**Kick-off: press-tending robot arm**

Our press customers load long, limp fibre charges with two people and a hoist. They want a six-axis industrial robot arm, delivered with its gripper, that picks a charge off a table and lays it in the press. We plan 1,000 a year.

**Work**
- Payload 235 kg at the tool face, gripper included, with the load's centre up to 300 mm beyond that face. Reach 2.55 m from the swing axis to the wrist's centre.
- Charges are porous, up to 1.6 m long and 120 kg, and at least 60 mm thick. Nothing may touch the steel table under them. They must land within 3 mm.
- Swing of 300° or more. The arm must also pass a charge overhead to its rear, for cells too narrow to swing it.
- At least 80°/s on the three main axes and 100°/s on the wrist's.

**Fits**
- Foundation: eight M24 bolts on an 800 mm circle, in four pairs, and two 25 mm locating pins. The plinth is 1.3 x 0.8 m.
- Tool face to ISO 9409-1-160.
- Existing control cabinet: 400 V three-phase and 24 V. Air at 6 bar.
- At most 1,650 kg with gripper, for the customers' cranes.

**Conditions**
- Three shifts, in fibre dust and oil mist.
- The arm must know its position after six months without mains.
- A trapped person must be freed without drive power, also after an emergency stop.
- If the control fails, the swing must still stop at its limit. In normal drive force nothing may yield; at full speed it may cost a cheap part, not a main one.

**Cost and shop**
Works cost of arm and gripper: €30,000 at most, without the cabinet. We build heavy machinery. We can't grind gear teeth, and pieces longer than 300 mm are deburred by hand.

---

**What 235 kg does to each axis**

The payload weighs 2,305 N. Its centre lies 300 mm beyond the tool face, which stands 200 mm from the wrist's centre, so bend and roll each see 2,305 N x 0.5 m = 1.15 kN m, or about 1.2 with the wrist's own weight. With the forearm stretched, the elbow's lever is 1.65 m. The payload gives 3.8 kN m there, and the arm's weight brings it to about 5.1. The shoulder would hold about 12.4 kN m unaided. That figure shapes the machine.

**A lower arm that stands aside**

The shoulder lies 320 mm ahead of the swing axis and 780 mm up. The lower arm is 1,075 mm long, the forearm 1,142.5 mm, with 200 mm of rise at the elbow. With the lower arm at its 85° limit, the reach is 320 + 1,071 + 1,160 = 2,551 mm.

A lower arm in the middle plane would load its bearings evenly, but the forearm's rear end would strike it on the way overhead. A parallel linkage would put the elbow motor low down, but it also blocks that path. So the lower arm stands to one side. The gear case behind the elbow reaches 138 mm from the middle plane on that side, and the arm's main inner face lies at 150. The offset twists the arm, so it is a closed hollow section with 13 mm walls.

**Springs carry part of the shoulder's load**

A counterweight 0.6 m behind the shoulder would need 5,400 / (9.81 x 0.6) = 917 kg to bring 12.4 kN m down to 7. That breaks the mass limit. A drive for the full torque would need a larger motor and reducer than any other axis, against the cost aim.

Three nested compression springs, 187 N/mm together, pull on a pin 195 mm from the axis instead. At 85° they give 47 kN x 0.194 m = 9.1 kN m. The worst place is near 30°, where they give only 16 kN x 0.11 m = 1.8 kN m, and the drive holds about 7.1. The balancer rocks on spherical roller bearings, behind lip seals, between two cheeks of the frame. The far cheek stands on a closed box, because the pull twists it.

**Six motors in four sizes**

Two sizes serve two axes each, which helps the price. Torque is motor x ratio x efficiency, capped by the reducer:

- Swing: 35 N m x 202 x 0.80 = 5.7 kN m; its reducer is rated 4.0.
- Shoulder: 35 x 240 x 0.85 = 7.1 kN m; reducer 7.0.
- Elbow: 28 x 240 x 0.85 = 5.7 kN m; reducer 4.9.
- Roll: 14 x 101.6 x 0.94 = 1.34 kN m; rated 1.32.
- Bend: 14 x 171 x 0.80 = 1.9 kN m; reducer 1.32.
- Turn: 5.5 x 161 x 0.85 = 0.75 kN m; rated 0.65, enough for a load 0.28 m off its axis.

Five axes have bought cycloidal reducers, whose main bearings also carry the joints. On the bend axis nine M10 screws pass the torque by friction: 9 x 46 kN x 58 mm x 0.15 = 3.6 kN m, against a peak of 3.3. That is 9% to spare on an assumed friction of 0.15, so the joint must be tested for slip at peak torque; if it slips, it needs a friction shim.

**Roll, without ground teeth**

A sixth, hollow reducer would have little play but adds another bought gearbox. Three spur stages cost less, leave the tube's middle free for cables, and let the motor lie beside the housing. Since we can't grind flanks, each mesh has 0.12 mm of backlash to take up hardening runout. The last gear has a pitch radius of 118.5 mm, so its mesh gives 3.5 minutes; all three give about 5. Half a charge's length away, that is 1.1 mm of the 3 allowed. The tube runs in two taper roller bearings.

**Holding something limp and porous**

Suction leaks through the charge, and clamps at its ends let the middle sag. Eight air slides therefore drive 312 needles in at 50°, in facing pairs that cross. Opposed rows are offset by 10 mm, so 3 mm needles pass with 7 mm between them. A 75 mm stroke takes the lowest row 45 mm past the frame that rests on the charge, which leaves 15 mm above the table. Drawn back, all tips lie inside the frame, and it strips the charge off.

The needles span 1.44 m along an aluminium profile, whose core bores carry the air.

**Iron, aluminium and sheet at 1,000 a year**

Base, frame, lower arm, arm housing, forearm tube, wrist and balancer housing are sand castings in ductile iron. Welded boxes would need long hand work and the same boring afterwards. Aluminium would save mass that the limit doesn't ask for. The castings have 1.5° of draft as a rule and 3 mm of stock on machined faces.

A round base outside the 800 mm bolt circle would overhang the plinth. The foot is therefore 720 mm wide, with ribs to four feet.

Motor, gear and wrist covers are gravity die cast in A356. Pivot shafts are turned in 42CrMo4 and ground at their fits. Gears are hobbed in 16MnCr5 and case-hardened. Flat covers are laser-cut, and gaskets are die cut.

**Stops, brakes and memory**

The swing ends on a 60 mm pin of soft S355, loose in the base. A block on the frame meets it at 170.4°. The drive's peak, 10 kN m at 330 mm, is 30 kN; on a lever of 136 mm it bends the pin to about 190 MPa, below yield. A full-speed overrun bends the pin for good, and it is replaced. Shoulder and elbow meet rubber dampers 1° past their ranges.

Every motor has a brake, and six buttons on the frame release them one by one. Their 24 V is taken ahead of the stop chain. A mains failure would cut it, so each arm is to come with a 24 V buffer battery of 3.4 Ah for the cabinet, which feeds these buttons alone. It isn't in the model yet. A brake takes 0.8 A at most, so even at half its charge the battery would hold one open for 1.7 / 0.8 = 2.1 hours. A lithium pack of 8.5 Ah keeps the turn counts.

**Cables through turning joints**

The harness rises through the swing axis and twists over 0.8 m, at most 213° per metre. Inside the forearm the roll axis twists it 280° per metre, within its rated 360. The turn motor's cables wind on a drum at the bend axis, which doesn't twist them. Glands, gaskets and lip seals keep dust and oil mist out of motors, gearboxes and boards. At four motors the cable entry stays on the harness, and its plugs pass through the window beneath.

**Building and servicing it**

The frame is built on its reducer, lowered onto the base and bolted from below. Then come the shoulder reducer, lower arm and balancer. Two M16 jacking screws hold the springs back, at 22 kN, while the eye's shaft goes in or out. The upper arm and wrist are built on benches and bolted on. The harness, covers and oil follow, and the gripper goes on last.

**Check against the brief**

- Payload 235 kg, 300 mm out: missed for continuous holding at the worst pose. The elbow needs 5.1 kN m against 4.9 rated, the shoulder 7.1 against 7.0. Both are under half of peak, but the duty cycle must give them rest. The controller must therefore set the brakes whenever the arm waits under this load, and accept no press's cycle whose mean torque on either axis is above these ratings. The brakes must be proved at this load before release. The heaviest charge and the gripper weigh about 210 kg; 25 kg less, at levers of 1.65 and 2.2 m, brings the two to 4.7 and 6.6 kN m. The miss stays open: the elbow needs a reducer rated above 5.1 kN m, and the springs must pull 0.1 / 0.11 = 0.9 kN more near 30°, unless the buyer agrees to the rests.
- Reach: met, 2,551 mm.
- Charge mass: met; the gripper's estimated 90 kg leaves 145.
- Grip: to be tested. The top needle row ends 12 mm above the frame's foot, and works only where the charge swells into it. To reach a flat charge, its needles must be 12 / sin 50° = 16 mm longer, and to hold it, longer still by the length that is to pierce it.
- Table clearance: met, 15 mm, as long as the arm holds the frame 60 mm above the table and doesn't press the charge flat.
- Placing within 3 mm: to be tested.
- Swing: met, 340°.
- Overhead: met by the bare arm. The path with gripper is to be tested; the air hoses have slack for loading, not for full roll and turn together.
- Speeds: met, 90°/s or more on the main axes and 120 or more on the wrist's.
- Foundation and tool face: met, with eight 28 mm holes and two 25 H7 bores on the 800 mm circle, and eleven M12 holes on 160 mm. Plinth: met, 1.14 x 0.72 m over the connectors.
- Cabinet supply and air: 400 V, 24 V and 6 bar are met. The buyer must still confirm that the cabinet gives 53 A peak to the largest motors and 7.3 A at 24 V, and has room for the buttons' buffer battery.
- Mass: met on a budget of 1,400 kg; the castings may bring it to about 1,480.
- Dust, oil and three-shift life: to be tested.
- Six months without mains: to be tested; an estimated drain of 1.25 mA gives 6,800 hours, about nine months.
- Freeing a person: met after an emergency stop. In a mains failure it is open until the buffer battery is added, which would hold a brake open for two hours or more while the arm is moved. Before any arm is released, its six buttons are tried with the mains off. A released axis can sink under its load, and the shoulder of an empty arm can rise under its springs, so the arm must first be propped or slung, and strapped down.
- Runaway swing: normal drive force is met. Full speed is to be tested, since the pin's socket comes close to yield.
- Cost: not costed. All pieces, with hand deburring of those over 300 mm, must be priced against the €30,000 before release. Shared motors, the spur-geared roll axis and sand castings serve it.

The first castings should be sectioned at the root of the lower arm's ear, beside the balancer's trunnions and in the fork's left cheek, where thick iron may leave voids.

design.py (build123d, millimetres) builds the pieces and their assembly, and ends with product, the parts list, where each made piece names the folder of its shop programs. Its other words: bodies: what moves as one, the first standing still; joins: how the copies of a body hold; joints: a tree, each at 0 in the pose drawn; loops: pins that close a linkage; couples: gears, screws, belts and cables; springs: their two ends; cables: drawn only; order: each copy with the way it comes from, and how far; show: about six seconds of the product at work; stands: false if it is held, hung or bolted down; mounted: what a wall, door or bench holds; yearly: how many are made in a year; spec: the ratings, loads, sizes and flows of such a product; turn: leaves its place by turning; drives: what moves each axis; tools: tool points with their payload. Part 1 of 5:

FILE: design.py
"""Six-axis industrial robot, 235 kg at 2.55 m, with a needle gripper. It faces -x; motors 2, 3 and 4 stand on its -y side."""
import math
from collections import namedtuple
from functools import cache

from build123d import *


X, Y, Z = Vector(1, 0, 0), Vector(0, 1, 0), Vector(0, 0, 1)
UP = (Align.CENTER, Align.CENTER, Align.MIN)
DOWN = (Align.CENTER, Align.CENTER, Align.MAX)
PITCH = {3: 0.5, 4: 0.7, 5: 0.8, 6: 1, 8: 1.25, 10: 1.5, 12: 1.75, 16: 2, 20: 2.5}
CLEAR = {3: 3.4, 4: 4.5, 5: 5.5, 6: 6.6, 8: 9, 10: 11, 12: 13.5, 16: 17.5}
CAP_HEAD = {3: (5.5, 2.5), 4: (7, 3), 5: (8.5, 4), 6: (10, 5), 8: (13, 6), 10: (16, 8), 12: (18, 10), 16: (24, 14)}  # ISO 4762: head, key

# Machined features. "up" points out of the metal.
Seat = namedtuple("Seat", "at up d high cored lead", defaults=(0, 0))  # round, from its floor up; cored: the hole that is there before
Flat = namedtuple("Flat", "at up w h turn", defaults=(0,))  # a milled pad
Land = namedtuple("Land", "at up corners wide")  # a raised rim that is faced
Groove = namedtuple("Groove", "at up length w deep turn", defaults=(0,))  # from its floor up; its walls are finished with the end mill's side
Drilled = namedtuple("Drilled", "spots up d deep reamed", defaults=(False,))
Tapped = namedtuple("Tapped", "spots up d deep pitch", defaults=(0,))
Sunk = namedtuple("Sunk", "spots up d high")  # counterbores and spot faces, from their floors up
Round = namedtuple("Round", "outside inside grooves recesses", defaults=((), (), ()))  # a turned section: (radius, z) points; grooves outside and recesses inside (d, z, width)
Teeth = namedtuple("Teeth", "module count start end shift thinned", defaults=(0, 0.12))  # thinned: this gear's share of the backlash
Keyway = namedtuple("Keyway", "shaft w h length square", defaults=(False,))  # DIN 6885 A; square: B
Strip = namedtuple("Strip", "path t radius width holes")  # bent sheet; holes (leg, along it, across, d)


def facing(at, up, turn=0):
    """The place at a point whose z looks along up."""
    return Plane(origin=Vector(at), x_dir=Y if abs(up.X) > 0.7 else X, z_dir=up).location * Rot(0, 0, turn)


def polar(radius, angle):
    return radius * math.cos(math.radians(angle)), radius * math.sin(math.radians(angle))


def spots(place, points):
    return [(place * Pos(*p)).position for p in points]


def circle(d, count, first=0):
    return [polar(d / 2, first + 360 * k / count) for k in range(count)]


def spoke(place, radius, angle, z=0):
    """The place on a circle about the place's z that looks outward."""
    return place * Rot(0, 0, angle) * facing((radius, 0, z), X)


def sync_mark(place):
    """A drilled mark. The two marks of an axis stand in line at its zero, which fixes the motor's turn; the resolver gives the rest."""
    return Drilled([place.position], Plane(place).z_dir, 4, 6)


def grease_way(place, deep):
    return Tapped([place.position], Plane(place).z_dir, NIPPLE, 9, 1), Drilled([place.position], Plane(place).z_dir, DUCT, deep)


def grid(w, h):
    return [(a * w / 2, b * h / 2) for a in (-1, 1) for b in (-1, 1)]


def centres(a, b):
    return a.module * (a.count + b.count) / 2


def both_sides(half):
    """A whole outline from the corners on one side of its x axis."""
    return [*half, *[(x, -y, r) for x, y, r in half[::-1] if y]]


def steps(*runs, start=0, lead=1, bore=False):
    """The section of a stepped shaft or bore from its (diameter, length) runs, with a lead-in on each edge."""
    points, z, way = [], start, -1 if bore else 1
    for k, (d, length) in enumerate(runs):
        drops = [way * (d - runs[n][0]) / 4 if 0 <= n < len(runs) else lead for n in (k - 1, k + 1)]
        first, last = [min(lead, drop) if d > 12 * bore and drop > 0.2 else 0 for drop in drops]
        points += [(d / 2 - way * first, z), (d / 2, z + first)] if first else [(d / 2, z)]
        z += length
        points += [(d / 2, z - last), (d / 2 - way * last, z)] if last else [(d / 2, z)]
    return points


def bores(*runs, **words):
    return steps(*runs, bore=True, **words)


# ---- Axes
SHOULDER_AHEAD, SHOULDER_HIGH = 320, 780
LOWER_ARM, ELBOW_RISE, FOREARM, HAND = 1075, 200, 1142.5, 200
LEAN = 36
SWUNG = 90  # the base has its connectors toward +y
AXIS_2 = Vector(-SHOULDER_AHEAD, 0, SHOULDER_HIGH)
IN_ARM = Pos(AXIS_2) * Rot(0, LEAN, 0)
AXIS_3 = (IN_ARM * Pos(0, 0, LOWER_ARM)).position
WRIST = AXIS_3 + Vector(-FOREARM, 0, ELBOW_RISE)
IN_BASE, IN_HOUSING, IN_WRIST = Rot(0, 0, SWUNG), Pos(AXIS_3), Pos(WRIST)

STOCK, COVER_STOCK = 3, 2  # on the machined faces of iron and of aluminium castings
DRAFT, DIE_DRAFT = 1.5, 2.5
PRESS, SNUG, SLIP, PILOT = 0.04, 0.01, 0.04, 0.05  # on the diameter; a radial bearing sits snug, a pilot centres a reducer or a flange in a seat that is finished to a gauge
TIGHT = 0.09  # the press fit of large rings and sleeves
DOWEL = 8
SLIDING, DIAMOND_LAND = 0.02, 0.2  # the play of a ground g6 fit; the width of a diamond pin's two lands, as a share of its diameter
CORD, GROOVE_WIDE, GROOVE_DEEP = 3, 4, 2.35  # O-rings: squeezed 22 %, in grooves that they fill to 75 %
GASKET, GASKET_GAP = 1.5, 1.2  # free, and squeezed 20 %
PAD_CORNER, GROOVE_CORNER = 25, 10  # left by the face mill and by the end mill
KEY_MILL, KEY_RELIEF = 6, 2  # the end mill runs into the corners of a square key's pocket, to this far from its walls
RING_STRETCH, RING_LEAD = 0.02, 2  # an O-ring on a spigot is stretched, and its seat has a lead-in of 30 degrees
NIPPLE, DUCT = 8, 5  # grease nipples M8 x 1

# ---- Servo motors: the flange face is z = 0, the shaft points to -z
Motor = namedtuple("Motor", "side corner length flange spigot circle screw shaft reach kg bore plug cable")
BIG_PLUG, POWER_PLUG, SIGNAL_PLUG, PLUG_FOOT = (24, 26, 26), (14, 20, 22), (14, 10, 22), 6  # keyed plugs on the tail
LARGE = Motor(190, 96, 275, 18, 130, 215, 12, 32, 50, 26, 158, BIG_PLUG, 15)  # cable 4 x 6 mm2
MEDIUM = Motor(160, 82, 275, 18, 110, 184, 10, 28, 45, 20, 130, BIG_PLUG, 13)  # cable 4 x 4 mm2
SMALL = Motor(130, 65, 250, 16, 95, 145, 8, 24, 50, 11, 96, POWER_PLUG, 11)  # cable 4 x 2.5 mm2
TINY = Motor(100, 51, 200, 10, 80, 115, 6, 19, 30, 6, 84, POWER_PLUG, 9)  # cable 4 x 1.5 mm2
MOTOR_COVER, MOTOR_COVER_WALL, COVER_CORD = 45, 5, 2
SIGNAL, EARTH, HOSE, DRAIN_HOSE = 6, 4, 8, 12
POWER_GLAND, SIGNAL_GLAND, POWER_SIDE, SIGNAL_SIDE, GLAND_HIGH = 25, 12, -11, 16, 21  # threads of pitch 1.5, and where they lie
ENTRY_SIZE, ENTRY_BOLTS, ENTRY_WINDOW = (62, 40, 8), grid(52, 30), (44, 30)  # the entry plate stays on the harness, whose plugs pass through the window

# ---- Cycloidal reducers: the flange's input face is z = 0, the output looks along +z
Output = namedtuple("Output", "bolts screw ring dowels", defaults=((),))  # a carrier's face; ring: the bore of its O-ring
Reducer = namedtuple("Reducer", "d flange circle count screw spigot back front carrier face bore sun crank kg")
SWING_GEAR = Reducer(440, 28, 410, 18, 12, 380, 40, 48, 330, 63, 140, 136, 118, 76)
SHOULDER_GEAR = Reducer(370, 28, 345, 18, 12, 320, 40, 48, 280, 63, 44, 36, 78, 64)
ELBOW_GEAR = Reducer(325, 24, 300, 16, 12, 276, 34, 42, 240, 58, 40, 32, 67, 44)
WRIST_GEAR = Reducer(220, 14, 204, 16, 8, 188, 22, 29, 156, 39, 30, 34, 47, 15)  # its discs have 1.7 times the volume of the next one's, and carry 1320 N m to its 780
TURN_GEAR = Reducer(190, 16, 174, 12, 8, 156, 20, 30, 124, 40, 30, 26, 38, 10)
SWING_BOLTS, ARM_BOLTS, FLANGE_BOLTS = circle(280, 12, 15), circle(160, 16), circle(80, 10, 18)
# A pilot centres each carrier of the wrist, and one diamond pin clocks it. At 46 kN each, the nine screws of axis 5 hold 3600 N m by friction; its peak is 3300.
TILT_CIRCLE = 116
TILT_BOLTS, TILT_DOWELS = [polar(TILT_CIRCLE / 2, a + b) for a in (60, 180, 300) for b in (-18, 0, 18)], [(TILT_CIRCLE / 2, 0)]
SWING_OUTPUT, ARM_OUTPUT, FLANGE_OUTPUT, TILT_OUTPUT = Output(SWING_BOLTS, 16, 236), Output(ARM_BOLTS, 16, 126), Output(FLANGE_BOLTS, 10, 50, [(-52, 0)]), Output(TILT_BOLTS, 10, 132, TILT_DOWELS)


def case_bolts(gear):
    return circle(gear.circle, gear.count, 180 / gear.count)


def motor_bolts(motor):
    return circle(motor.circle, 4, 45)


def motor_ring(motor):
    return motor.spigot + 5


def end_screw(motor):
    return 10 if motor is LARGE else 8


def lid_bolts(motor):
    return circle(2 * motor.corner - 18, 4, 45)


def plug_at(plug):
    """How far a plug's middle lies from the motor's axis, clear of the resolver."""
    return 30 + plug[0] / 2


def entry_place(motor):
    """The pad for the entry plate, on the cover."""
    return Pos(33, 0, MOTOR_COVER + 1) * Rot(0, 0, 90) if motor is SMALL else facing((motor.side / 2 + 1, 0, GLAND_HIGH), X)


def motor_cover_cuts(motor):
    heads, entry, (w, h) = spots(Pos(0, 0, MOTOR_COVER - 5), lid_bolts(motor)), entry_place(motor), ENTRY_WINDOW
    up = Plane(entry).z_dir
    return [Flat((0, 0, 0), -Z, motor.side + 14, motor.side + 10), Sunk(heads, Z, 10, 6), Drilled(heads, Z, CLEAR[5], MOTOR_COVER - 3), Flat(entry.position, up, 92, 64),
            *[Seat(p, up, h, 10) for p in spots(entry, [(s * (w - h) / 2, 0, -10) for s in (-1, 1)])], Tapped(spots(entry, ENTRY_BOLTS), up, 4, 10)]


# ---- Bearings and seals: bore, outside, width
PIVOT_BEARING, FRONT_BEARING, REAR_BEARING = (50, 90, 23), (160, 220, 38), (130, 180, 32)
PIVOT_HOLLOW = 1.5  # the depth of the spherical raceway
SLOW_BEARING, FAST_BEARING, IDLER_BEARING, TILT_BEARING = (25, 52, 16.25), (20, 47, 15.25), (25, 52, 15), (80, 100, 10)
SLEEVE_SEAL, EYE_SEAL, TUBE_SEAL, PIPE_SEAL = (100, 120, 12), (60, 75, 8), (190, 220, 15), (70, 90, 10)
TRUNNION_SEAL, ROD_WIPER, END_CAP = (60, 90, 8), (50, 65, 8), (47, 7)

# ---- End stops of axes 2 and 3. An iron lug of the lower arm meets a damper face on, and an iron lug stands behind each damper.
SHOULDER_RANGE, ELBOW_RANGE, OVERRUN = (-65, 85), (-180, 70), 1
DAMPER_SIZE, DAMPER_BOLTS, DAMPER_SEAT, DAMPER_SLEEVE, BUTTRESS = (60, 34, 24), [(-16, 0), (16, 0)], 10, 9, 52
Stop = namedtuple("Stop", "angle wide inner outer tip radius y turns")  # the arm's lug, to y = tip; the dampers' middle; the arm's turns against the other link
SHOULDER_STOP = Stop(129, 70, 205, 302, 100, 238, 115, SHOULDER_RANGE)
ELBOW_STOP = Stop(-65, 50, 168, 250, 152, 196, 175, (-ELBOW_RANGE[1], -ELBOW_RANGE[0]))


def damper_places(stop, axis):
    """The faces of the two lugs that carry the dampers: x runs outward."""
    for s, turn in zip((-1, 1), stop.turns):
        yield facing(axis + Y * stop.y, -Y, stop.angle + turn + s * OVERRUN) * Pos(stop.radius, s * (stop.wide / 2 + DAMPER_SIZE[2])) * Rot(s * (90 + DRAFT), 0, 0)


def damper_cuts(places):
    return [Tapped(spots(place, DAMPER_BOLTS), Plane(place).z_dir, 6, 16) for place in places]


SHOULDER_DAMPERS, ELBOW_DAMPERS = list(damper_places(SHOULDER_STOP, AXIS_2)), list(damper_places(ELBOW_STOP, Vector()))

# ---- Straps that hold the harness at both ends of the 0.8 m over which axis 1 twists it
STRAP_WIDE, STRAP_HIGH, STRAP_FEET = 58, 64, [(-42, 0), (42, 0)]
HARNESS_STRAP = Strip([(-52, 0), (-STRAP_WIDE / 2, 0), (-STRAP_WIDE / 2, STRAP_HIGH), (STRAP_WIDE / 2, STRAP_HIGH), (STRAP_WIDE / 2, 0), (52, 0)], 2, 2, 20, [(0, 10, 0, CLEAR[6]), (4, 13, 0, CLEAR[6])])

# ---- Base, 1107 x 720
BASE_PLAN = both_sides([(715, 235, 40), (490, 245, 120), (370, 360, 90), (-385, 360, 130)])
BASE_RIM, BASE_DECK, BASE_TOP, BASE_WALL, BASE_BACK = 5, 90, 215, 14, 722
BASE_NECK = [(0, 60), (262, 60), (258, 91), (215, 100, 40), (182, 160, 80), (180, BASE_TOP + 5), (0, BASE_TOP + 5)]
BASE_THROAT = [(0, 0), (215, 0), (205, 75, 30), (163, 150, 80), (162, 184, 5), (47, 184), (47, BASE_TOP + STOCK), (162, BASE_TOP + STOCK), (162, 230), (0, 230)]
FLOOR_BOLTS = [(a * x, b * y) for x, y in (polar(400, 37.5), polar(400, 50)) for a in (-1, 1) for b in (-1, 1)]  # M24
FLOOR_SEAT, FEET = 48, grid(574, 550)
BASE_RIB, BASE_RIB_PITCH, BASE_RIB_EDGE = 26, 64, 8  # two ribs carry the neck to each foot, either side of its middle
BASE_HATCH, BASE_PLATE = facing((575, 0, BASE_TOP), Z), facing((BASE_BACK, 0, 120), X)
HATCH_SIZE, HATCH_BOLTS = (250, 350), grid(220, 320)
PLATE_SIZE, PLATE_BOLTS = (320, 160), grid(292, 132)
SOCKETS = {"Signal socket": (48, 0, 32), "Air inlet": (105, 24, 20), "Oil outlet": (105, -24, 22)}  # place on the plate, thread
POWER_AT, POWER_WINDOW, POWER_BOLTS = -58, (112, 35), grid(130, 32)  # heavy-duty connector, size 24 B
PLATE_CUTS = [Tapped(spots(Pos(POWER_AT, 0, 3), POWER_BOLTS), Z, 4, 5)]
GUIDE_BORES = [(-polar(400, 43.75)[0], s * polar(400, 43.75)[1]) for s in (-1, 1)]  # 25 H7, for the foundation's two locating pins
SWING_DRAIN, BASE_STRAP, SWING_MARK = Vector(*polar(63, 60), 186), facing((330, -112, BASE_DECK - BASE_WALL), -Z, 90), 125  # the drain is the lowest point of gearbox 1
SWING_BOLT_SEAT = 187
# The end stop of axis 1 is a soft steel pin, loose in its socket. The drive's peak, 30 kN, bends it to 190 MPa.
# An overrun at full speed, 4.3 kJ, crumples it by about 17 degrees at 110 to 130 kN, which socket and block bear; it is then replaced.
STOP, STOP_RADIUS, STOP_SEAT, STOP_SOCKET, STOP_TIP, STOP_BOSS, STOP_CUP = 60, 330, 120, 100, 274, 140, 108
STOP_RIB = both_sides([(BASE_DECK - 6, 215, 0), (BASE_DECK + 6, 215, 4), (STOP_SEAT - 1, 110, 30)])  # z, y: across the socket
STOP_LOCK = spoke(Pos(STOP_RADIUS, 0), 0, 125, STOP_SEAT - 12)  # a set screw keeps the pin in
BASE_EARTHS = [Vector(x, -118, 165) for x in (560, 605)]  # on a shelf under the hatch
BASE_CLAMPS = spots(Pos(0, 0, BASE_DECK), grid(300, 600))  # drain holes
BASE_CUTS = [
    *[Flat((x, y, 0), -Z, 160, 64, math.copysign(46, x * y)) for x, y in FEET],
    Sunk(spots(Pos(0, 0, SWING_BOLT_SEAT), SWING_BOLTS), -Z, 26, 5), Drilled(spots(Pos(0, 0, BASE_TOP), SWING_BOLTS), Z, CLEAR[16], 33),
    Seat((0, 0, BASE_TOP), Z, SWING_GEAR.carrier, 5, 94, 1), Seat((0, 0, 183), Z, SLEEVE_SEAL[0], 32, 94, 1),
    Flat(BASE_HATCH.position, Z, 290, 410), Tapped(spots(BASE_HATCH, HATCH_BOLTS), Z, 6, 16),
    Sunk(spots(Pos(0, 0, BASE_DECK - 2), FLOOR_BOLTS), Z, FLOOR_SEAT, 3), Drilled(spots(Pos(), FLOOR_BOLTS), -Z, 28, 92),
    Seat((STOP_RADIUS, 0, STOP_SEAT), Z, STOP + 20, 4, STOP - 2 * STOCK), Seat((STOP_RADIUS, 0, STOP_SEAT - STOP_SOCKET), Z, STOP, STOP_SOCKET, STOP - 2 * STOCK, 1),
    Tapped(spots(STOP_LOCK, [(0, 0, STOP_BOSS / 2 + 1)]), Plane(STOP_LOCK).z_dir, 8, 44),
    Sunk(BASE_EARTHS, Z, 42, 4), Tapped(BASE_EARTHS, Z, 6, 14),
    Drilled(BASE_CLAMPS, Z, 9, 24), Tapped(spots(BASE_PLATE, PLATE_BOLTS), X, 6, 16), *[Seat((*p, 30), -Z, 25, 30, 0, 1) for p in GUIDE_BORES],
    Sunk([SWING_DRAIN], -Z, 22, 4), Tapped([SWING_DRAIN], -Z, 12, 33, 1.5), Tapped(spots(BASE_STRAP, STRAP_FEET), -Z, 6, 16), sync_mark(spoke(Pos(), 181, SWING_MARK, 205))]
STOP_PIN = Round(steps((STOP - 0.1, STOP_SOCKET + STOP_TIP - STOP_SEAT), start=-STOP_SOCKET, lead=2))
CABLE_SLEEVE = Round(steps((SLEEVE_SEAL[0] + TIGHT, 26), (112, 4), (SLEEVE_SEAL[0], 192), start=-26), [(44, -26), (44, 196)])

# ---- Frame
FRAME_FOOT, FRAME_DECK, FRAME_BACK, FRAME_PARTING = BASE_TOP + SWING_GEAR.face, 400, 95, 60
SWING_WHEEL_TEETH, SWING_PINION_TEETH = Teeth(3, 96, 0, 25), Teeth(3, 38, 0, 32)
MOTOR_1_ANGLE, MOTOR_1_TURN = -60, -35
MOTOR_1 = facing((*polar(centres(SWING_WHEEL_TEETH, SWING_PINION_TEETH), MOTOR_1_ANGLE), FRAME_DECK + 5), Z, MOTOR_1_TURN - 90)
MOTOR_2 = facing(AXIS_2 - Y * 100, -Y, -90)
REDUCER_1, REDUCER_2 = facing((0, 0, FRAME_FOOT), -Z), facing(AXIS_2 + Y * 80, Y)
REDUCER_2_RECESS = 376
SHOULDER_DISC = [(0, -25), (172, -25, 4), (178, -33, 4), (194, -33, 25), (268, 16, 22), (270, FRAME_PARTING), (268.5, FRAME_BACK, 5), (0, FRAME_BACK)]  # radius, y
SHOULDER_ROOM = [(0, -125), (62, -125), (62, -82), (84, -72, 8), (84, -8, 8), (196, -10, 20), (253, 27, 14), (253, 79, 8), (206, 79, 8), (200, 41, 8), (157, 41), (157, 83), (185, 83), (185, 110), (0, 110)]
OIL_RIBS = 2 * (16, 36, 16)  # in the oil room: the top and the bottom one feed the bolt ring as it freezes
FRAME_WEB = [(-560, 662, 30), (-328, 282, 30), (-70, 282, 15), (-70, 720, 20), (-320, 800, 20)]
BOARD_HOUSING = [(-492, 548, 24), (-255, 615, 120), (-78, 602, 45), (-62, 286, 24), (-326, 286, 30)]
# The neck is a closed box behind a cast partition, and takes the balancer's twist. The boards lie in a recess in front of it.
NECK_ROOM = [(-448, 532, 14), (-98, 532, 20), (-98, 404, 14), (-186, 404, 30), (-217, 334, 14), (-322, 334, 14)]
NECK_BACK, PARTITION, PARTITION_THICK, BOARD_FRONT, BOARD_WALL = 76, 2, 16, -66, 13  # y of the faces, and walls
BOARD_LAND = [(-458, 531, 12), (-252, 593, 100), (-98, 581, 25), (-92, 468, 12), (-203, 468, 12), (-203, 420, 20), (-228, 360, 20), (-228, 318, 12), (-322, 318, 12)]
BOARD_COVER, BOARD_RIM = [*BOARD_LAND[:4], (-174, 468, 12), (-174, 406, 6), (-200, 403, 20), (-228, 345, 20), *BOARD_LAND[-2:]], 16  # it ends over the fork pad
BOARD_LOFT = [(-420, 500, 8), (-420, 534, 8), (-255, 580, 60), (-106, 570, 14), (-106, 500, 8)]
BOARD_NOOK = [(-225, 515, 4), (-135, 578, 20), (-103, 578, 20), (-103, 515, 4)]
GUSSET, GUSSET_PLACE = [(-10, 380, 0), (135, 380, 0), (135, 400, 0), (-10, 505, 0)], facing((-82, -48, 0), Vector(*polar(1, -110), 0))
LIFTING_LUG = [(-488, 985, 10), (-456, 1054, 14), (-340, 1053, 14), (-345, 985, 10)]
LUG_FLAT = [(-484, 1004, 6), (-400, 974, 22), (-335, 1075, 6), (-470, 1085, 6)]
REAR_LUG = [(-110, 935, 12), (-110, 750, 12), (-42, 750, 14), (-44, 872, 30)]
SHOULDER_MARK, ELBOW_MARK, ROLL_MARK = 100, -49, 90  # where the sync marks lie
TRUNNION, STUB, CHEEK_IN, CHEEK_OUT = Vector(395, 190, 603), 90, 193, 243  # the cheeks' faces, from the balancer's middle
CHEEK = [(50, 344, 0), (50, 284, 12), (292, 284, 20), (292, 390, 40), (492, 596, 66), (392, 694, 66)]
CHEEK_POCKET = [(196, 456, 8), (322, 456, 14), (386, 521, 14), (322, 584, 14)]
CROSSBEAM = [(10, 170, 0), (150, -20, 0), (286, -20, 20), (286, 410, 14), (90, 410, 14)]  # a closed box, which takes the far cheek's twist
CROSSBEAM_ROOM, CROSSBEAM_FLOOR, CROSSBEAM_TOP, CROSSBEAM_WALL = [(52, 228, 12), (160, 170, 100), (226, 60, 100), (234, 6, 12), (268, 6, 12), (268, 400, 14), (106, 400, 14)], 288, 396, 18
CORE_HOLES = [(170, 325), (205, 195)]  # in the box's floor
CHEEK_EDGE = 75  # from the trunnions to the cheeks' lower edges
STUB_LOCKS = [spoke(facing(TRUNNION + Y * s * (CHEEK_IN + CHEEK_OUT) / 2, -Y), CHEEK_EDGE, -44) for s in (-1, 1)]  # set screws in the trunnion shafts' grooves
FRAME_STRAP = Pos(-58, 150, FRAME_DECK)
FORK_PAD = facing((-98, -168, 300), Z, MOTOR_1_TURN)
BOARD_FACE, PANEL_AT = facing(Y * (BOARD_FRONT - 5), -Y), (-294, 465)
BOARD_COVER_BOLTS = [(-427, 497), (-259, 581), (-105, 553), (-150, 476), (-275, 326)]
BATTERY_COVER = [(-322, 430, 6), (-179, 430, 6), (-179, 409, 4), (-203, 406, 20), (-231, 347, 12), (-231, 332, 6), (-322, 332, 6)]
BATTERY_COVER_BOLTS = [(-288, 422), (-226, 422), (-279, 339)]
BATTERY_AT, BATTERY_SIZE, BATTERY_BOLTS = (-280, 376), (66, 56, 29), [(-29, 0), (29, 0)]  # two C cells
GLAND_PLATE, GLAND_BOLTS, GROMMET = 124, circle(106, 4, 45), 60
BOARD_GLAND = facing((-152, FRAME_BACK + 5, 476), Y)  # the boards' cables cross the neck through two of its core holes
PANEL_SIZE, PANEL_BOLTS, BUTTONS = (180, 60, 8), [(-79, 0), (79, 0)], [(x, y) for y in (11, -11) for x in (-40, 0, 40)]
PANEL_GUARD, PANEL_WINDOW = (140, 9, 27), (138, 46)  # the guard between the rows keeps a finger to one button
SHOULDER_PLUGS = spots(facing(AXIS_2 - Y * 24, -Y), [polar(141, a) for a in (87, 138, -86)])
SWING_PLUGS, LEVEL_PLUG = [Vector(95, 30, FRAME_DECK - 1)], spoke(MOTOR_1, 114, 0, -27)  # to fill gearbox 1, and how far: the wheel's teeth dip 17 of their 25 mm
LEVEL_PAD, LEVEL_FACE = (40, 76), 44  # the pad round the level plug, and how far down it is milled for the plug's seal
GAUGE_FLATS = [facing(AXIS_2 + Y * 12, -Y, angle) * Pos(257, 0) for angle in (77, 167)]  # for the calibration gauge
STOP_BLOCK_SIZE, STOP_BLOCK_BOLTS, STOP_GROOVE = (90, 50, 50), [(-26, 0), (26, 0)], 10  # the groove's walls take the blow
STOP_BLOCK = facing((-STOP_RADIUS, 0, FRAME_FOOT + STOP_GROOVE), -Z)
FRAME_DECK_HOLES = [*spots(Pos(0, 0, CROSSBEAM_TOP), CORE_HOLES), Vector(-112, -208, 445), Vector(-150, -172, 445)]
FRAME_SIDE_HOLES = [Vector(-407, 12, 1018), Vector(-66, 12, 860), *[Vector(290, TRUNNION.Y + s * CHEEK_OUT, 495) for s in (-1, 1)]]
MEASURING_BOARD, MEASURING_HOLES, MEASURING_PLACE = (130, 84, 1.6), grid(120, 74), facing((-296, PARTITION - 8, 478), -Y)
BOARD_BOSSES = spots(MEASURING_PLACE, MEASURING_HOLES)
FRAME_CUTS = [
    Seat(REDUCER_1.position, -Z, 456, 4, 374), Seat((0, 0, FRAME_FOOT + 42), -Z, SWING_GEAR.spigot, 42, 374, RING_LEAD),
    Tapped(spots(REDUCER_1, case_bolts(SWING_GEAR)), -Z, 12, 26),
    Flat(STOP_BLOCK.position - Z * STOP_GROOVE, -Z, 150, 136), Groove(STOP_BLOCK.position - X * 10, -Z, 140, STOP_BLOCK_SIZE[1] + PILOT, STOP_GROOVE + 1),
    Tapped(spots(STOP_BLOCK, STOP_BLOCK_BOLTS), -Z, 16, 29),
    Flat(MOTOR_1.position, Z, 198, 198, MOTOR_1_TURN), Seat(MOTOR_1.position - Z * 33, Z, LARGE.spigot, 33, 124, 1),
    Tapped(spots(MOTOR_1, motor_bolts(LARGE)), Z, 12, 20),
    Seat((0, 0, FRAME_DECK + 2), -Z, SLEEVE_SEAL[1], 18, 106, 1),
    Sunk(SWING_PLUGS, Z, 28, 2), Tapped(SWING_PLUGS, Z, 20, 19, 1.5), Tapped([LEVEL_PLUG.position], Plane(LEVEL_PLUG).z_dir, 20, 30, 1.5),
    Groove((LEVEL_PLUG * Pos(0, 20 - LEVEL_FACE, 15)).position, Z, 90, 30, LEVEL_FACE, MOTOR_1_TURN),
    Seat(REDUCER_2.position, Y, REDUCER_2_RECESS, 16, 314), Seat(AXIS_2 + Y * 38, Y, SHOULDER_GEAR.spigot, 42, 314, RING_LEAD),
    Tapped(spots(REDUCER_2, case_bolts(SHOULDER_GEAR)), Y, 12, 26),
    Seat(BOARD_GLAND.position, Y, GLAND_PLATE + 8, 4, GROMMET + 10), Tapped(spots(BOARD_GLAND, GLAND_BOLTS), Y, 5, 11),
    Flat(MOTOR_2.position, -Y, 200, 200), Seat(MOTOR_2.position + Y * 8, -Y, LARGE.spigot, 8, 124, 1),
    Tapped(spots(MOTOR_2, motor_bolts(LARGE)), -Y, 12, 20),
    Sunk(SHOULDER_PLUGS, -Y, 30, 5), Tapped(SHOULDER_PLUGS, -Y, 20, 30, 1.5),
    Land(BOARD_FACE.position, -Y, BOARD_LAND, BOARD_RIM), Tapped(spots(BOARD_FACE, BOARD_COVER_BOLTS), -Y, 5, 11),
    Sunk(BOARD_BOSSES, -Y, 22, 4), Tapped(BOARD_BOSSES, -Y, 3, 9),
    *[Seat(TRUNNION + Y * s * (CHEEK_IN - 1), Y * s, STUB, CHEEK_OUT - CHEEK_IN + 1, STUB - 2 * STOCK, 1) for s in (-1, 1)],
    *[Tapped([place.position], Plane(place).z_dir, 10, 35) for place in STUB_LOCKS], Tapped(spots(FRAME_STRAP, STRAP_FEET), Z, 6, 10), *damper_cuts(SHOULDER_DAMPERS),
    sync_mark(spoke(Pos(), 226, SWING_MARK, 300)), sync_mark(spoke(facing(AXIS_2 + Y * 80, -Y), 277, SHOULDER_MARK)),
    Drilled(FRAME_DECK_HOLES[:2], Z, 9, 24), Drilled(FRAME_DECK_HOLES[2:], Z, 9, 16),
    Tapped(FRAME_SIDE_HOLES[:1], -Y, 20, 30), Drilled(FRAME_SIDE_HOLES[:2], -Y, 8.5, 86), Drilled(FRAME_SIDE_HOLES[2:3], -Y, 9, 24),
    Drilled(FRAME_SIDE_HOLES[3:], Y, 9, 24)]
SWING_WHEEL = Round(steps((294, 25)), bores((250, 7), (124, 10), (250, 8)))
SWING_WHEEL_BOLTS = circle(146, 6)
SWING_WHEEL_CUTS = [Drilled(spots(Pos(0, 0, 17), SWING_WHEEL_BOLTS), Z, CLEAR[8], 12)]
SWING_PINION = Round(steps((120, 32), (52, 18)), bores((CLEAR[10], 8), (LARGE.shaft - PRESS, 42)))
BRAKE_BOARD, BRAKE_HOLES = (130, 40, 2), [(-60, 0), (60, 0)]
AXIS_HEADERS = [(x, y) for y in (33, -33) for x in (-36, 0, 36)]
LINK_HEADER, BATTERY_HEADER, BRAKES_HEADER, RAIL_HEADER, RELEASE_HEADER = (56, 10), (56, -16), (-56, 0), (22, 0), (-22, 0)
STANDOFF = 15  # of the brake board

# ---- Lower arm: z runs from axis 2 to axis 3, x to its back
ARM_OUTLINE = [(-135, -198, 170), (-256, 110, 260), (-254, 370, 900), (-172, 890, 1500), (-128, 1225, 140), (165, 1225, 150),
               (208, 935, 260), (143, 590, 2000), (78, 215, 230), (205, 70, 160), (190, -198, 170)]
ARM_IN, ARM_MID, ARM_OUT, ARM_WALL, ARM_EDGE, ARM_CROWN = 150, 240, 330, 13, 18, 44
ARM_PAD, ARM_PAD_RADIUS, SCOOP, SCOOP_RADIUS = 138, 322, 200, 242
ARM_HUBS = [(0, 143, SHOULDER_GEAR), (LOWER_ARM, 205, ELBOW_GEAR)]  # z, y of the carrier's face
ARM_HUB, ARM_PORT, ARM_COVER, ARM_COVER_BOLTS = 28, 222, 256, circle(240, 4, 45)
ARM_WINDOW = facing((-48, ARM_IN, 497), -Y, -3)
ARM_BOSSES = spots(ARM_WINDOW * Pos(4, 2, 4), grid(158, 156))
CRANK, CRANK_ANGLE, EAR_RADIUS, EAR_GAP, EAR_OUT = 195, -18, 62, 56, 270  # the balancer's pin
EAR = Vector(polar(CRANK, CRANK_ANGLE)[0], 0, polar(CRANK, CRANK_ANGLE)[1])
ARM_FRONT = Vector(-0.988, 0, 0.156)
FRONT_DAMPER = facing((-213, 250, 715), ARM_FRONT, 90)
ARM_MARKS = [facing(Y * (ARM_PAD - 6), -Y, SHOULDER_MARK) * Pos(297, 0), facing((0, ARM_IN - 4, LOWER_ARM), -Y, ELBOW_MARK) * Pos(255, 0)]
ARM_CLAMPS = [Vector(-5, ARM_PAD - 3, 291), Vector(160, SCOOP, 945)]
EYE_TIP, EYE_LOCK, EYE_NIPPLE = 46, 38, 19  # the eye shaft's small end; its screw and its grease nipple, from its axis
EYE_CORE = EYE_TIP - 2 * STOCK
ARM_DRAINS = [Vector(p.X, ARM_OUT, p.Z) for p in ARM_CLAMPS]
ARM_EARTH = Vector(-70, ARM_OUT - 2, 150)
ARM_CUTS = [
    *[cut for z, y, gear in ARM_HUBS for cut in (
        Seat((0, y, z), -Y, gear.carrier, 5, 120, 1), Drilled(spots(facing((0, y, z), Y), ARM_BOLTS), -Y, CLEAR[16], ARM_HUB + 5),
        Sunk(spots(facing((0, y + ARM_HUB, z), Y), ARM_BOLTS), Y, 26, 4), Seat((0, ARM_OUT + 2, z), Y, ARM_COVER + 8, 4, ARM_PORT),
        Tapped(spots(facing((0, ARM_OUT + 2, z), Y), ARM_COVER_BOLTS), Y, 6, 28))],
    Seat(EAR + Y * EAR_OUT, Y, 94, 9, EYE_CORE), Seat(EAR + Y * (TRUNNION.Y + EAR_GAP / 2 - 1), Y, EYE_SEAL[0], 53, EYE_CORE, 1), Seat(EAR + Y * (TRUNNION.Y - EAR_GAP / 2 + 1), -Y, EYE_TIP, 26, EYE_CORE),
    Tapped([EAR + Vector(0, EAR_OUT, EYE_LOCK)], Y, 6, 16), Sunk([ARM_EARTH], Y, 42, 3), Tapped([ARM_EARTH], Y, 6, 13),
    Tapped(ARM_BOSSES, -Y, 12, 22), Drilled(ARM_CLAMPS, -Y, 9, 30), Drilled(ARM_DRAINS, Y, 9, 20),
    *damper_cuts([FRONT_DAMPER]), *map(sync_mark, ARM_MARKS)]
EYE_SHOULDER = EAR_OUT - TRUNNION.Y - PIVOT_BEARING[2] / 2  # each step of the shaft is tight only in its own seat
EYE_SHAFT = Round(steps((EYE_TIP + PRESS, 23), (PIVOT_BEARING[0] + SNUG, 107 - EYE_SHOULDER), (EYE_SEAL[0] + PRESS, EYE_SHOULDER), (90, 6), start=-130))
EYE_SHAFT_CUTS = [Tapped([(0, 0, 6)], Z, 20, 30), Drilled([(0, -EYE_LOCK, 6)], Z, CLEAR[6], 7),  # M20 for the puller
                  Tapped([(EYE_NIPPLE, 0, 6)], Z, NIPPLE, 9, 1), Drilled([(EYE_NIPPLE, 0, 6)], Z, 6.5, EYE_SHOULDER + 4), Drilled([(EYE_SEAL[0] / 2, 0, 3 - EYE_SHOULDER)], X, 3, 11)]
EYE_SPACER_LONG = (EAR_GAP - PIVOT_BEARING[2]) / 2  # it backs the inner ring against the inner ear while the shaft is pressed in
EYE_SPACER = Round(steps((EYE_SEAL[0], EYE_SPACER_LONG)), bores((PIVOT_BEARING[0] + 0.1, EYE_SPACER_LONG)))

# ---- Balancer: z runs from the trunnions to the eye, x is up
EYE = (IN_ARM * Pos(EAR + Y * TRUNNION.Y)).position
EYE_OUT = (EYE - TRUNNION).length
IN_BALANCER = Plane(origin=TRUNNION, x_dir=Y.cross(EYE - TRUNNION), z_dir=EYE - TRUNNION).location
CAN_RADIUS, CAN_BORE, CAN_REAR, CAN_SEAT, CAN_NOSE, CAN_BOSS, CAN_LUG = 178, 164, -128, 372, 412, 190, 130
CAN = [(0, CAN_REAR - STOCK), (CAN_RADIUS + 10, CAN_REAR - STOCK), (CAN_RADIUS + 10, CAN_REAR + 36), (CAN_RADIUS, CAN_REAR + 62, 60), (CAN_RADIUS, 392, 24), (76, 397, 8), (74, CAN_NOSE + STOCK), (0, CAN_NOSE + STOCK)]
CAN_ROOM = [(0, -160), (CAN_BORE, -160), (CAN_BORE, CAN_SEAT, 10), (47, CAN_SEAT), (47, 440), (0, 440)]
CAN_FLANGE, CAN_FLANGE_LONG = [(*polar(220, 60 * k), 45) for k in range(6)], 45
CAN_BOLTS, GUIDE_BOLTS, CAN_CAP_BOLTS, CAN_VENTS = circle(384, 6), circle(124, 6), circle(170, 4, 45), circle(228, 4, 45)
END_PLATE, END_PLATE_HOLE, JACKS = 15, 80, circle(124, 2)  # two jacking screws, which are tools, take the springs' force while the eye shaft goes in or out
CAN_BEARING = CAN_BOSS - TRUNNION_SEAL[2] - PIVOT_BEARING[2]  # the floor of each trunnion bearing's seat
CAN_NIPPLES = [facing((82, s * (CAN_BEARING + PIVOT_BEARING[2] / 2), 0), X) for s in (-1, 1)]
CAN_CUTS = [
    Seat((0, 0, CAN_REAR), -Z, 436, 4, 2 * CAN_BORE), Tapped(spots(Pos(0, 0, CAN_REAR), CAN_BOLTS), -Z, 12, 24),
    Seat((0, 0, CAN_NOSE), Z, 156, 4, 94), Seat((0, 0, CAN_SEAT - 1), Z, 100, 41, 94, 1), Tapped(spots(Pos(0, 0, CAN_NOSE), GUIDE_BOLTS), Z, 10, 20),
    *[cut for s in (-1, 1) for cut in (Seat(Y * s * CAN_BOSS, Y * s, 132, 6), Seat(Y * s * CAN_BEARING, Y * s, PIVOT_BEARING[1] - SNUG, CAN_BOSS - CAN_BEARING, 0, 1), Seat(Y * s * (CAN_BEARING - 1), Y * s, 78, 1))],
    *[cut for place in CAN_NIPPLES for cut in grease_way(place, 38)],
    Drilled(spots(Pos(0, 0, 396), CAN_VENTS), Z, 9, 28), Drilled([(CAN_RADIUS + 16, -12, CAN_LUG)], -Y, 12, 26)]
ROD, ROD_LONG, EYE_NECK, EYE_WIDE, EYE_RADIUS = 50, 535, 85, 50, 60
PISTON_THREAD, EYE_THREAD, ROD_PITCH, BUSH, PISTON_LONG, EYE_END, GUIDE_LONG, GUIDE_FLANGE = 36, 30, 2, 60, 44, 36, 220, 14
JAM_NUT, ROD_FLATS, WIPER_SEAT = 18, 46, 9
ROD_SECTION = Round(steps((PISTON_THREAD, PISTON_LONG + JAM_NUT + 2), (ROD, ROD_LONG), (EYE_THREAD, EYE_END), start=-PISTON_LONG - JAM_NUT - 2, lead=1.5), (),
                    [(PISTON_THREAD - 3, -4, 4), (EYE_THREAD - 3, ROD_LONG, 4)])
ROD_CUTS = [Flat((s * ROD_FLATS / 2, 0, ROD_LONG + 12), X * s, 90, 60) for s in (-1, 1)]  # for the spanner
PISTON = Round(steps((296, 14), (236, 10), (168, 10), (120, 10), start=-PISTON_LONG), bores((PISTON_THREAD, PISTON_LONG), start=-PISTON_LONG))  # a step centres each spring
PISTON_CUTS = [Drilled(spots(Pos(0, 0, -PISTON_LONG), circle(220, 2, 90)), -Z, 12, 12)]  # for the pin spanner
GUIDE = Round(steps((80, 180), (100 - PILOT, 40), (146, GUIDE_FLANGE), start=-GUIDE_LONG),
              bores((BUSH, 50), (BUSH - 4, 134 - WIPER_SEAT), (BUSH, 50), (ROD_WIPER[1], WIPER_SEAT), start=-GUIDE_LONG))  # packed with grease between its bushes
GUIDE_CUTS = [Drilled(spots(Pos(0, 0, GUIDE_FLANGE), GUIDE_BOLTS), Z, CLEAR[10], 15)]
GUIDE_BUSH = Round(steps((BUSH + TIGHT, 50)), bores((ROD + 0.08 + TIGHT, 50)))  # pressed in, it leaves the rod 0.08
SEAL_RING = Round(steps((PIVOT_BEARING[1] - SNUG + TIGHT, 13.5)), bores((78, 3), (EYE_SEAL[1], 10.5), lead=0.5))
STUB_GROOVE, STUB_END = 82, CHEEK_OUT - CAN_BOSS
# The trunnions' load keeps its direction within 25 degrees, so their shafts slide into the inner rings, and hold them between their shoulders.
TRUNNION_SHAFT = Round(steps((PIVOT_BEARING[0] - SLIDING, 22.5), (TRUNNION_SEAL[0], 11), (STUB + TIGHT, CHEEK_OUT - CHEEK_IN), start=-30.5),
                       [(0, -30.5), (0, STUB_END - END_CAP[1]), (END_CAP[0] / 2, STUB_END - END_CAP[1]), (END_CAP[0] / 2, STUB_END)], [(STUB_GROOVE, 22.5, 11)])
TRUNNION_SHAFT_CUTS = [Tapped([(0, 0, STUB_END - END_CAP[1])], Z, 20, 30)]  # for the puller
CAN_CAP = Round([(94, 0), (95, 1), (95, 5), (94, 6), (74, 6), (45, 24)], [(66, 0), (40, 18), (0, 18), (0, 24)])
CAN_CAP_CUTS = [Drilled(spots(Pos(0, 0, 6), CAN_CAP_BOLTS), Z, CLEAR[6], 7)]
EYE_OUTLINE = [(-32, -EYE_NECK, 4), (32, -EYE_NECK, 4), (EYE_RADIUS, -25, 60), (EYE_RADIUS, EYE_RADIUS, 59), (-EYE_RADIUS, EYE_RADIUS, 59), (-EYE_RADIUS, -25, 60)]
EYE_SET_SCREW = Vector(0, 20 - EYE_NECK, EYE_WIDE / 2)
EYE_CUTS = [*[Flat((0, -12, s * EYE_WIDE / 2), Z * s, 130, 160) for s in (1, -1)], Seat((0, 0, -EYE_WIDE / 2 - 1), Z, PIVOT_BEARING[1] - SNUG, EYE_WIDE + 1, 84, 1),
            Flat((0, -EYE_NECK, 0), -Y, 84, 70), Tapped([(0, -EYE_NECK, 0)], -Y, EYE_THREAD, EYE_END + 4, ROD_PITCH), Tapped([EYE_SET_SCREW], Z, 8, 12)]
PISTON_AT = EYE_OUT - EYE_NECK - ROD_LONG
Spring = namedtuple("Spring", "wire outside coils free fitted")
SPRINGS = {  # 187 N/mm together: 11 kN with the arm upright, 47 kN at +85 degrees
    "Outer spring": Spring(30, 300, 5, 540, CAN_SEAT - PISTON_AT + 30),
    "Middle spring": Spring(24, 220, 7, 530, CAN_SEAT - PISTON_AT + 20),
    "Inner spring": Spring(18, 160, 9.5, 520, CAN_SEAT - PISTON_AT + 10)}

# ---- Arm housing: its origin is on axis 3; gear case sizes are (y, z) from the tube's axis
TUBE_AXIS = Z * ELBOW_RISE


def on_tube(x, y=0, z=0, turn=0):
    return facing(TUBE_AXIS + Vector(x, y, z), X, turn)


HOUSING_NOSE, HUMP_FRONT, CASE_FRONT, CASE_JOINT, CASE_BACK, CASE_WALL, ELBOW_FACE = -160, 214, 276, 335, 392, 9, 70
BARREL = [(0, HOUSING_NOSE - STOCK), (124, HOUSING_NOSE - STOCK), (129, -150, 10), (128, -112, 30), (114, -86, 40), (114, 150, 120), (134, 222), (0, 222)]
BARREL_ROOM = [(0, -230), (130, -230), (130, HOUSING_NOSE - STOCK - 1), (107, HOUSING_NOSE - STOCK - 1), (107, -108), (100, -108), (100, 150, 20), (82, 175), (82, 193), (87, 193), (87, 240), (0, 240)]
ELBOW_SIDE = [(-150, 215, 20), (-200, 130, 30), (-165, 20, 80), (-198, -70, 16), (-152, -152, 16), (-108, -155, 14), (20, -218, 190), (150, -150, 120),
              (218, -104, 16), (225, 20, 60), (290, 70, 16), (290, 215, 16)]
ELBOW_ROOM = [(0, 10), (52, 10), (52, 82), (125, 82, 6), (125, 114), (135, 114), (135, 165), (0, 165)]
ELBOW_SUMP = [(-165, 118, 16), (-142, 20, 60), (-165, -70, 30), (-110, -135, 60), (20, -185, 150), (140, -128, 80), (178, -60, 30), (200, 30, 30), (200, 118, 20)]
GEAR_CASE = [(138, -95, 45), (138, 95, 45), (25, 215, 28), (-115, 215, 28), (-288, 88, 34), (-288, -115, 34), (-105, -190, 50), (45, -190, 45)]
GEAR_HUMP = [(136, -90, 45), (136, 92, 45), (24, 212, 28), (-105, 212, 28), (-152, 105, 40), (-140, -80, 50), (-70, -186, 40), (42, -186, 40)]
CASE_BOLTS = [(14, 198), (-104, 198), (-271, 76), (-271, -102), (-98, -173), (36, -173), (121, -86), (121, 86)]
CASE_DOWELS = [(-45, 200), (-190, -138)]
CASE_PLUGS = [(-92, 165), (-30, 160), (-10, -148), (-70, -130)]
# The meshes of axis 4 have fixed centres. Of their 0.12 of backlash, an error of 0.03 in the centres takes 0.022, the 0.1 and 0.03 of runout that hardening leaves
# in wheel and pinion 0.047, and gears 15 K warmer than the case 0.018. The forearm has 5 minutes of play, twice that of ground flanks
THINNED = 0.06
ROLL_GEAR_TEETH, SLOW_SHAFT_TEETH = Teeth(3, 79, 8, 50, -0.3, THINNED), Teeth(3, 15, 20, 66, 0.3, THINNED)
SLOW_WHEEL_TEETH, FAST_SHAFT_TEETH = Teeth(2.5, 62, 0, 24, -0.3, THINNED), Teeth(2.5, 15, 20, 50, 0.3, THINNED)
FAST_WHEEL_TEETH, ROLL_PINION_TEETH = Teeth(2, 70, 0, 18, -0.3, THINNED), Teeth(2, 15, 0, 22, 0.3, THINNED)
SLOW_CUP, FAST_CUP, SLOW_RELIEF, FAST_RELIEF, END_CLEAR = SLOW_BEARING[1], FAST_BEARING[1], 38, 33, 2  # the shafts' ends run free over reliefs


def bearing_to(a, b):
    return math.degrees(math.atan2(b[1] - a[1], b[0] - a[0]))


def between(a, ra, b, rb):
    """The point at ra from a and rb from b, left of the line from a to b."""
    d = math.dist(a, b)
    angle = math.atan2(b[1] - a[1], b[0] - a[0]) + math.acos((ra * ra + d * d - rb * rb) / (2 * ra * d))
    return a[0] + ra * math.cos(angle), a[1] + ra * math.sin(angle)


MOTOR_4_AT, SLOW_AT = (-212, -40), polar(centres(ROLL_GEAR_TEETH, SLOW_SHAFT_TEETH), 138)
FAST_AT = between(MOTOR_4_AT, centres(FAST_WHEEL_TEETH, ROLL_PINION_TEETH), SLOW_AT, centres(SLOW_WHEEL_TEETH, FAST_SHAFT_TEETH))
SLOW_START, FAST_START, SHAFTS_END, FRONT_SEAT, REAR_SEAT = 208, 277, 380, -105, 190  # bearing shoulders along x
MOTOR_3, MOTOR_4, REDUCER_3 = facing(Y * 30, -Y, 180), facing(on_tube(258, *MOTOR_4_AT).position, -X, 90), facing(Y * 147, Y)
HOUSING_EYES = [Vector(4, -10, ELBOW_RISE + 150), Vector(190, -10, ELBOW_RISE + 152)]
HOUSING_CLAMPS = [Vector(-150, ELBOW_FACE, -122), Vector(195, ELBOW_FACE, -92)]
ELBOW_PLUGS = [Vector(42, ELBOW_FACE + 1, -105)]
ELBOW_FILLERS = [Vector(175, 140, 90)]
CASE_PAD, BARREL_PLUG = TUBE_AXIS + Vector(312, -174, 187), spoke(on_tube(-7), 116, 145)
CABLE_GUIDES = [facing(TUBE_AXIS + Vector(-128, 62, 132), Z), facing(TUBE_AXIS + Vector(-88, -118, 72), -Y), facing(TUBE_AXIS + Vector(305, -198, -157), Vector(0, *polar(1, -112)), 90)]
GUIDE_FEET = [(-32, 0), (32, 0)]
NOSE_CUTS = [Seat(on_tube(HOUSING_NOSE).position, -X, 256, 4, 214), Seat(on_tube(FRONT_SEAT).position, -X, FRONT_BEARING[1] - PRESS, 55, 200, 1)]
DOWEL_CUT = Drilled(spots(on_tube(CASE_JOINT), CASE_DOWELS), X, DOWEL - PRESS, 10, True)

HOUSING_CUTS = [
    Seat(REDUCER_3.position, Y, 336, 4, 270), Seat(Y * 108, Y, ELBOW_GEAR.spigot, 39, 250, RING_LEAD), Tapped(spots(REDUCER_3, case_bolts(ELBOW_GEAR)), Y, 12, 25),
    Flat(MOTOR_3.position, -Y, 164, 164), Seat(MOTOR_3.position + Y * 8, -Y, MEDIUM.spigot, 8, 104, 1), Tapped(spots(MOTOR_3, motor_bolts(MEDIUM)), -Y, 10, 20),
    Sunk(ELBOW_PLUGS, -Y, 30, 2), Tapped(ELBOW_PLUGS, -Y, 20, 15, 1.5), Sunk(ELBOW_FILLERS, Y, 30, 3), Tapped(ELBOW_FILLERS, Y, 20, 36, 1.5),
    *NOSE_CUTS,
    Flat(MOTOR_4.position, -X, 134, 134), Seat(MOTOR_4.position + X * 8, -X, SMALL.spigot, 8, 88, 1), Tapped(spots(MOTOR_4, motor_bolts(SMALL)), -X, 8, 17),
    Flat(on_tube(CASE_JOINT, -75, 12).position, X, 440, 420), Seat(on_tube(REAR_SEAT).position, X, REAR_BEARING[1] - PRESS, 36, 164, 1),
    Seat(on_tube(SLOW_START, *SLOW_AT).position, X, SLOW_CUP - PRESS, 18, 0, 1), Seat(on_tube(SLOW_START - END_CLEAR, *SLOW_AT).position, X, SLOW_RELIEF, END_CLEAR),
    Seat(on_tube(FAST_START, *FAST_AT).position, X, FAST_CUP - PRESS, 15, 0, 1), Seat(on_tube(FAST_START - END_CLEAR, *FAST_AT).position, X, FAST_RELIEF, END_CLEAR),
    Tapped(spots(on_tube(CASE_JOINT), CASE_BOLTS), X, 8, 18), DOWEL_CUT,
    Tapped(spots(on_tube(HUMP_FRONT), CASE_PLUGS), -X, 10, 19, 1), Tapped([BARREL_PLUG.position], Plane(BARREL_PLUG).z_dir, 10, 19, 1), Tapped([CASE_PAD], Z, 8, 12),
    Drilled(HOUSING_EYES, -Y, 10, 24), Drilled(HOUSING_CLAMPS, -Y, 9, 80), *damper_cuts(ELBOW_DAMPERS),
    sync_mark(spoke(facing(Y * 130, -Y), 208, ELBOW_MARK)), sync_mark(spoke(on_tube(-145), 129, ROLL_MARK)),
    *[Tapped(spots(place, GUIDE_FEET), Plane(place).z_dir, 6, 11) for place in CABLE_GUIDES]]
GEAR_COVER_HIGH, GEAR_COVER_SEAT = CASE_BACK - CASE_JOINT, 35
PIPE_GLAND = Pos(0, 0, GEAR_COVER_HIGH - 1.5)  # a gland plate shuts the cable pipe, and with it the forearm and the wrist
GEAR_COVER_CUTS = [
    Flat((-75, 12, 0), -Z, 440, 420), Seat((*SLOW_AT, SHAFTS_END - CASE_JOINT), -Z, SLOW_CUP - PRESS, 16, 0, 1),
    Seat((*FAST_AT, SHAFTS_END - CASE_JOINT), -Z, FAST_CUP - PRESS, 16, 0, 1), Seat((0, 0, 50), -Z, PIPE_SEAL[1], 12, 0, 1),
    Seat((0, 0, 49), Z, 76, 9), Drilled(spots(Pos(), CASE_DOWELS), -Z, DOWEL, 11, True),
    Seat(PIPE_GLAND.position, Z, GLAND_PLATE + 4, 2, 60), Tapped(spots(PIPE_GLAND, GLAND_BOLTS), Z, 5, 10),
    Sunk(spots(Pos(0, 0, GEAR_COVER_SEAT), CASE_BOLTS), Z, 16, 23), Drilled(spots(Pos(0, 0, GEAR_COVER_SEAT), CASE_BOLTS), Z, CLEAR[8], 36)]
CABLE_GUIDE = Strip([(-42, 0), (-19, 0), (-19, 46), (19, 46), (19, 0), (42, 0)], 2, 2, 20, [(0, 10, 0, CLEAR[6]), (4, 13, 0, CLEAR[6])])

# ---- Forearm tube and axis 4 gears: their z runs to the rear
TUBE_FRONT, TUBE_FLANGE, TUBE_SPIGOT, TUBE_SHOULDER, TUBE_END = -557.5, 20, 140, -163, 310
TUBE_BOLTS = [polar(98, 30 * k) for k in range(12) if k % 6]
TUBE_DOWEL = [(98, 0)]
TUBE_NOSE = steps((TUBE_SPIGOT - PILOT, 5), (216, TUBE_FLANGE + 1), start=TUBE_FRONT - 5)[:-1]
TUBE_WAIST = [(88, TUBE_FRONT + TUBE_FLANGE), (88, -490, 200), (92, -455, 200), (93, -240, 140), (116, -180, 20), (116, TUBE_SHOULDER)]
TUBE_RUNS = (TUBE_SEAL[0], 20), (FRONT_BEARING[0] + PRESS, 42), (140, 286), (REAR_BEARING[0] + PRESS, 35), (120, 49), (110, 27), (100, 14)  # M110 x 2
TUBE_JOURNALS = [(TUBE_SEAL[0] / 2, TUBE_SHOULDER), *steps(*TUBE_RUNS, start=TUBE_SHOULDER)[2:]]
TUBE_RELIEF = (106, 269, 4)
TUBE_ROOM = [(0, -630), (58, -624), (58, -535, 10), (77, -515, 20), (80, -215, 30), (58, -165, 30), (56, 150, 30), (30, 210, 20), (30, 370), (0, 374)]
TUBE_PAD, TUBE_PAD_AT, TUBE_PAD_HIGH = (286, 72), -383, 97
TUBE_PAD_HOLES = [(-448, 19), (-448, -19), (-510, 19), (-510, -19), (-261, 0)]
PLUG_FACE, PLUG_SEAT = 16, 2  # the spot faces under the plugs' seals
TUBE_PLUGS = [(PLUG_SEAT - TUBE_PAD_HIGH, y, z) for z, y in TUBE_PAD_HOLES]
ROLL_KEY, SLOW_KEY, FAST_KEY, BEND_KEY = Keyway(120, 32, 18, 40, True), Keyway(32, 10, 8, 22), Keyway(25, 8, 7, 16), Keyway(20, 6, 6, 14)
ROLL_KEY_AT, SLOW_KEY_AT, FAST_KEY_AT = 244, 104, 72
TAB_SLOT, TAB_SLOT_AT, TAB_WASHER = Keyway(110, 12, 7.5, 32), 284, 1.75  # for the lock nut's tab washer
TUBE_CUTS = [Drilled(spots(Pos(0, 0, TUBE_FRONT), TUBE_BOLTS), -Z, CLEAR[10], TUBE_FLANGE + 1), Drilled(spots(Pos(0, 0, TUBE_FRONT), TUBE_DOWEL), -Z, DOWEL, 10, True),
             Sunk(TUBE_PLUGS, -X, PLUG_FACE, PLUG_SEAT + 1), Tapped(TUBE_PLUGS, -X, 10, 25, 1), sync_mark(spoke(Pos(), 116, ROLL_MARK, TUBE_SHOULDER - 7))]
# Shrunk on its ground seat, the roll gear holds 4600 N m, and 3500 at the least; the drive's peak is 3300. The key alone bears the rated torque at 64 MPa.
ROLL_GEAR = Round(steps((148, 8), (241.2, 42), (148, 2)), bores((ROLL_KEY.shaft - TIGHT, 52)))
ROLL_GEAR_CUTS = [Tapped(spots(Pos(0, 0, 50), circle(190, 2, 90)), Z, 12, 22)]  # for the puller
SPACER_AT = TUBE_SHOULDER + sum(length for _, length in TUBE_RUNS[:3])
SPACER_LONG = REAR_SEAT + 0.1 * REAR_BEARING[2] - SPACER_AT  # faced to suit: it sets the main bearings' preload, however hard the nut is drawn
TUBE_SPACER = Round(steps((142, SPACER_LONG), lead=0.5), bores((REAR_BEARING[0] + 0.2, SPACER_LONG), lead=0.5))
SLOW_JOURNAL, FAST_JOURNAL = [(bore + PRESS, width) for bore, _, width in (SLOW_BEARING, FAST_BEARING)]
SLOW_SHAFT = Round(steps(SLOW_JOURNAL, (32, 3.75), (52.8, 46), (38, 26), (32 + PRESS, 25), (30, 38.75), SLOW_JOURNAL, lead=0.5))
FAST_SHAFT = Round(steps(FAST_JOURNAL, (27, 4.75), (44, 30), (31, 13), (25 + PRESS, 24.75), FAST_JOURNAL, lead=0.5))
SLOW_WHEEL = Round(steps((158.5, 24)), bores((32, 24)))
FAST_WHEEL = Round(steps((142.8, 18)), bores((25, 18)))
ROLL_PINION = Round(steps((35.2, 95), lead=0.5), bores((CLEAR[8], 52), (SMALL.shaft - PRESS, 43), lead=0.5), [(25, 22, 20)])
CABLE_PIPE = Round(steps((112, 20), (PIPE_SEAL[0], 70)), bores((100 - TIGHT, 12), (60, 78)))

# ---- Wrist: its origin is where axes 4, 5 and 6 meet
FORK_BACK, FORK_THROAT, FORK_GAP, LEFT_FACE, RIGHT_FACE, FORK_WALL = FOREARM + TUBE_FRONT, 197, 100, -118, 172, 10
FORK_ROWS = [(185, -106, 150, 114, 50), (270, -107, 150, 117, 60), (355, -109, 146, 119, 80), (440, -112, 132, 120, 104), (525, -114, 118, 117, 112)]  # x, y from, y to, half height, corner
FORK_COLLAR = [(0, 505), (110, 505), (112, 536, 8), (107, 546, 8), (108, FORK_BACK + STOCK), (0, FORK_BACK + STOCK)]
LEFT_CHEEK = both_sides([(468, 42, 50), (375, 108, 150), (150, 112, 600), (-48, 88, 130), (-132, 0, 32)])
LEFT_CROWN = both_sides([(305, 24, 26), (262, 58, 80), (140, 62, 400), (8, 54, 70), (-52, 0, 26)])
RIGHT_CHEEK = both_sides([(400, 62, 55), (270, 124, 200), (-124, 124, 123)])
LEFT_DOME = [(-COVER_STOCK, 0), (9, 0.04), (21, 0.22), (33, 0.58), (42, 1)]  # height, share of the way from cheek to crown
LEFT_BOLTS = [(-96, 0), (168, 84), (168, -84), (432, 42), (432, -42)]
NOSE_BOLTS = [polar(116.5, angle) for angle in (180, 120, 240)]  # between the reducer and the cover's edge
FLANK_BOLTS = [(387, 0), *[(x, s * z) for x, z in ((76, 112), (215, 111), (330, 81)) for s in (-1, 1)]]
RIGHT_BOLTS, RIGHT_SPOT_FACES = NOSE_BOLTS + FLANK_BOLTS, ((NOSE_BOLTS, 18), (FLANK_BOLTS, 12))
BEND_WHEEL_TEETH, IDLER_TEETH, BEND_PINION_TEETH = Teeth(2, 73, 0, 16), Teeth(2, 98, 0, 18), Teeth(2, 43, 0, 20)
IDLER_AT, IDLER_SEAT, TILT_SEAT = centres(BEND_WHEEL_TEETH, IDLER_TEETH), 166, -106
IDLER_FOOT, JOURNAL_FOOT = 20, 76
MOTOR_5_AT = IDLER_AT + centres(IDLER_TEETH, BEND_PINION_TEETH)
MOTOR_5, REDUCER_5, GEAR_FLOOR = facing((MOTOR_5_AT, 138, 0), -Y), facing(Y * 133, -Y), 156
REDUCER_5_SEAT = REDUCER_5.position.Y - WRIST_GEAR.flange
FORK_PLUGS = [Vector(226, GEAR_FLOOR, s * 66) for s in (-1, 1)]
THROAT_PLUGS = spots(facing(X * FORK_THROAT, -X), circle(104, 4, 45))
COLLAR_PAD = Vector(552, -102, -68)  # for a hose holder
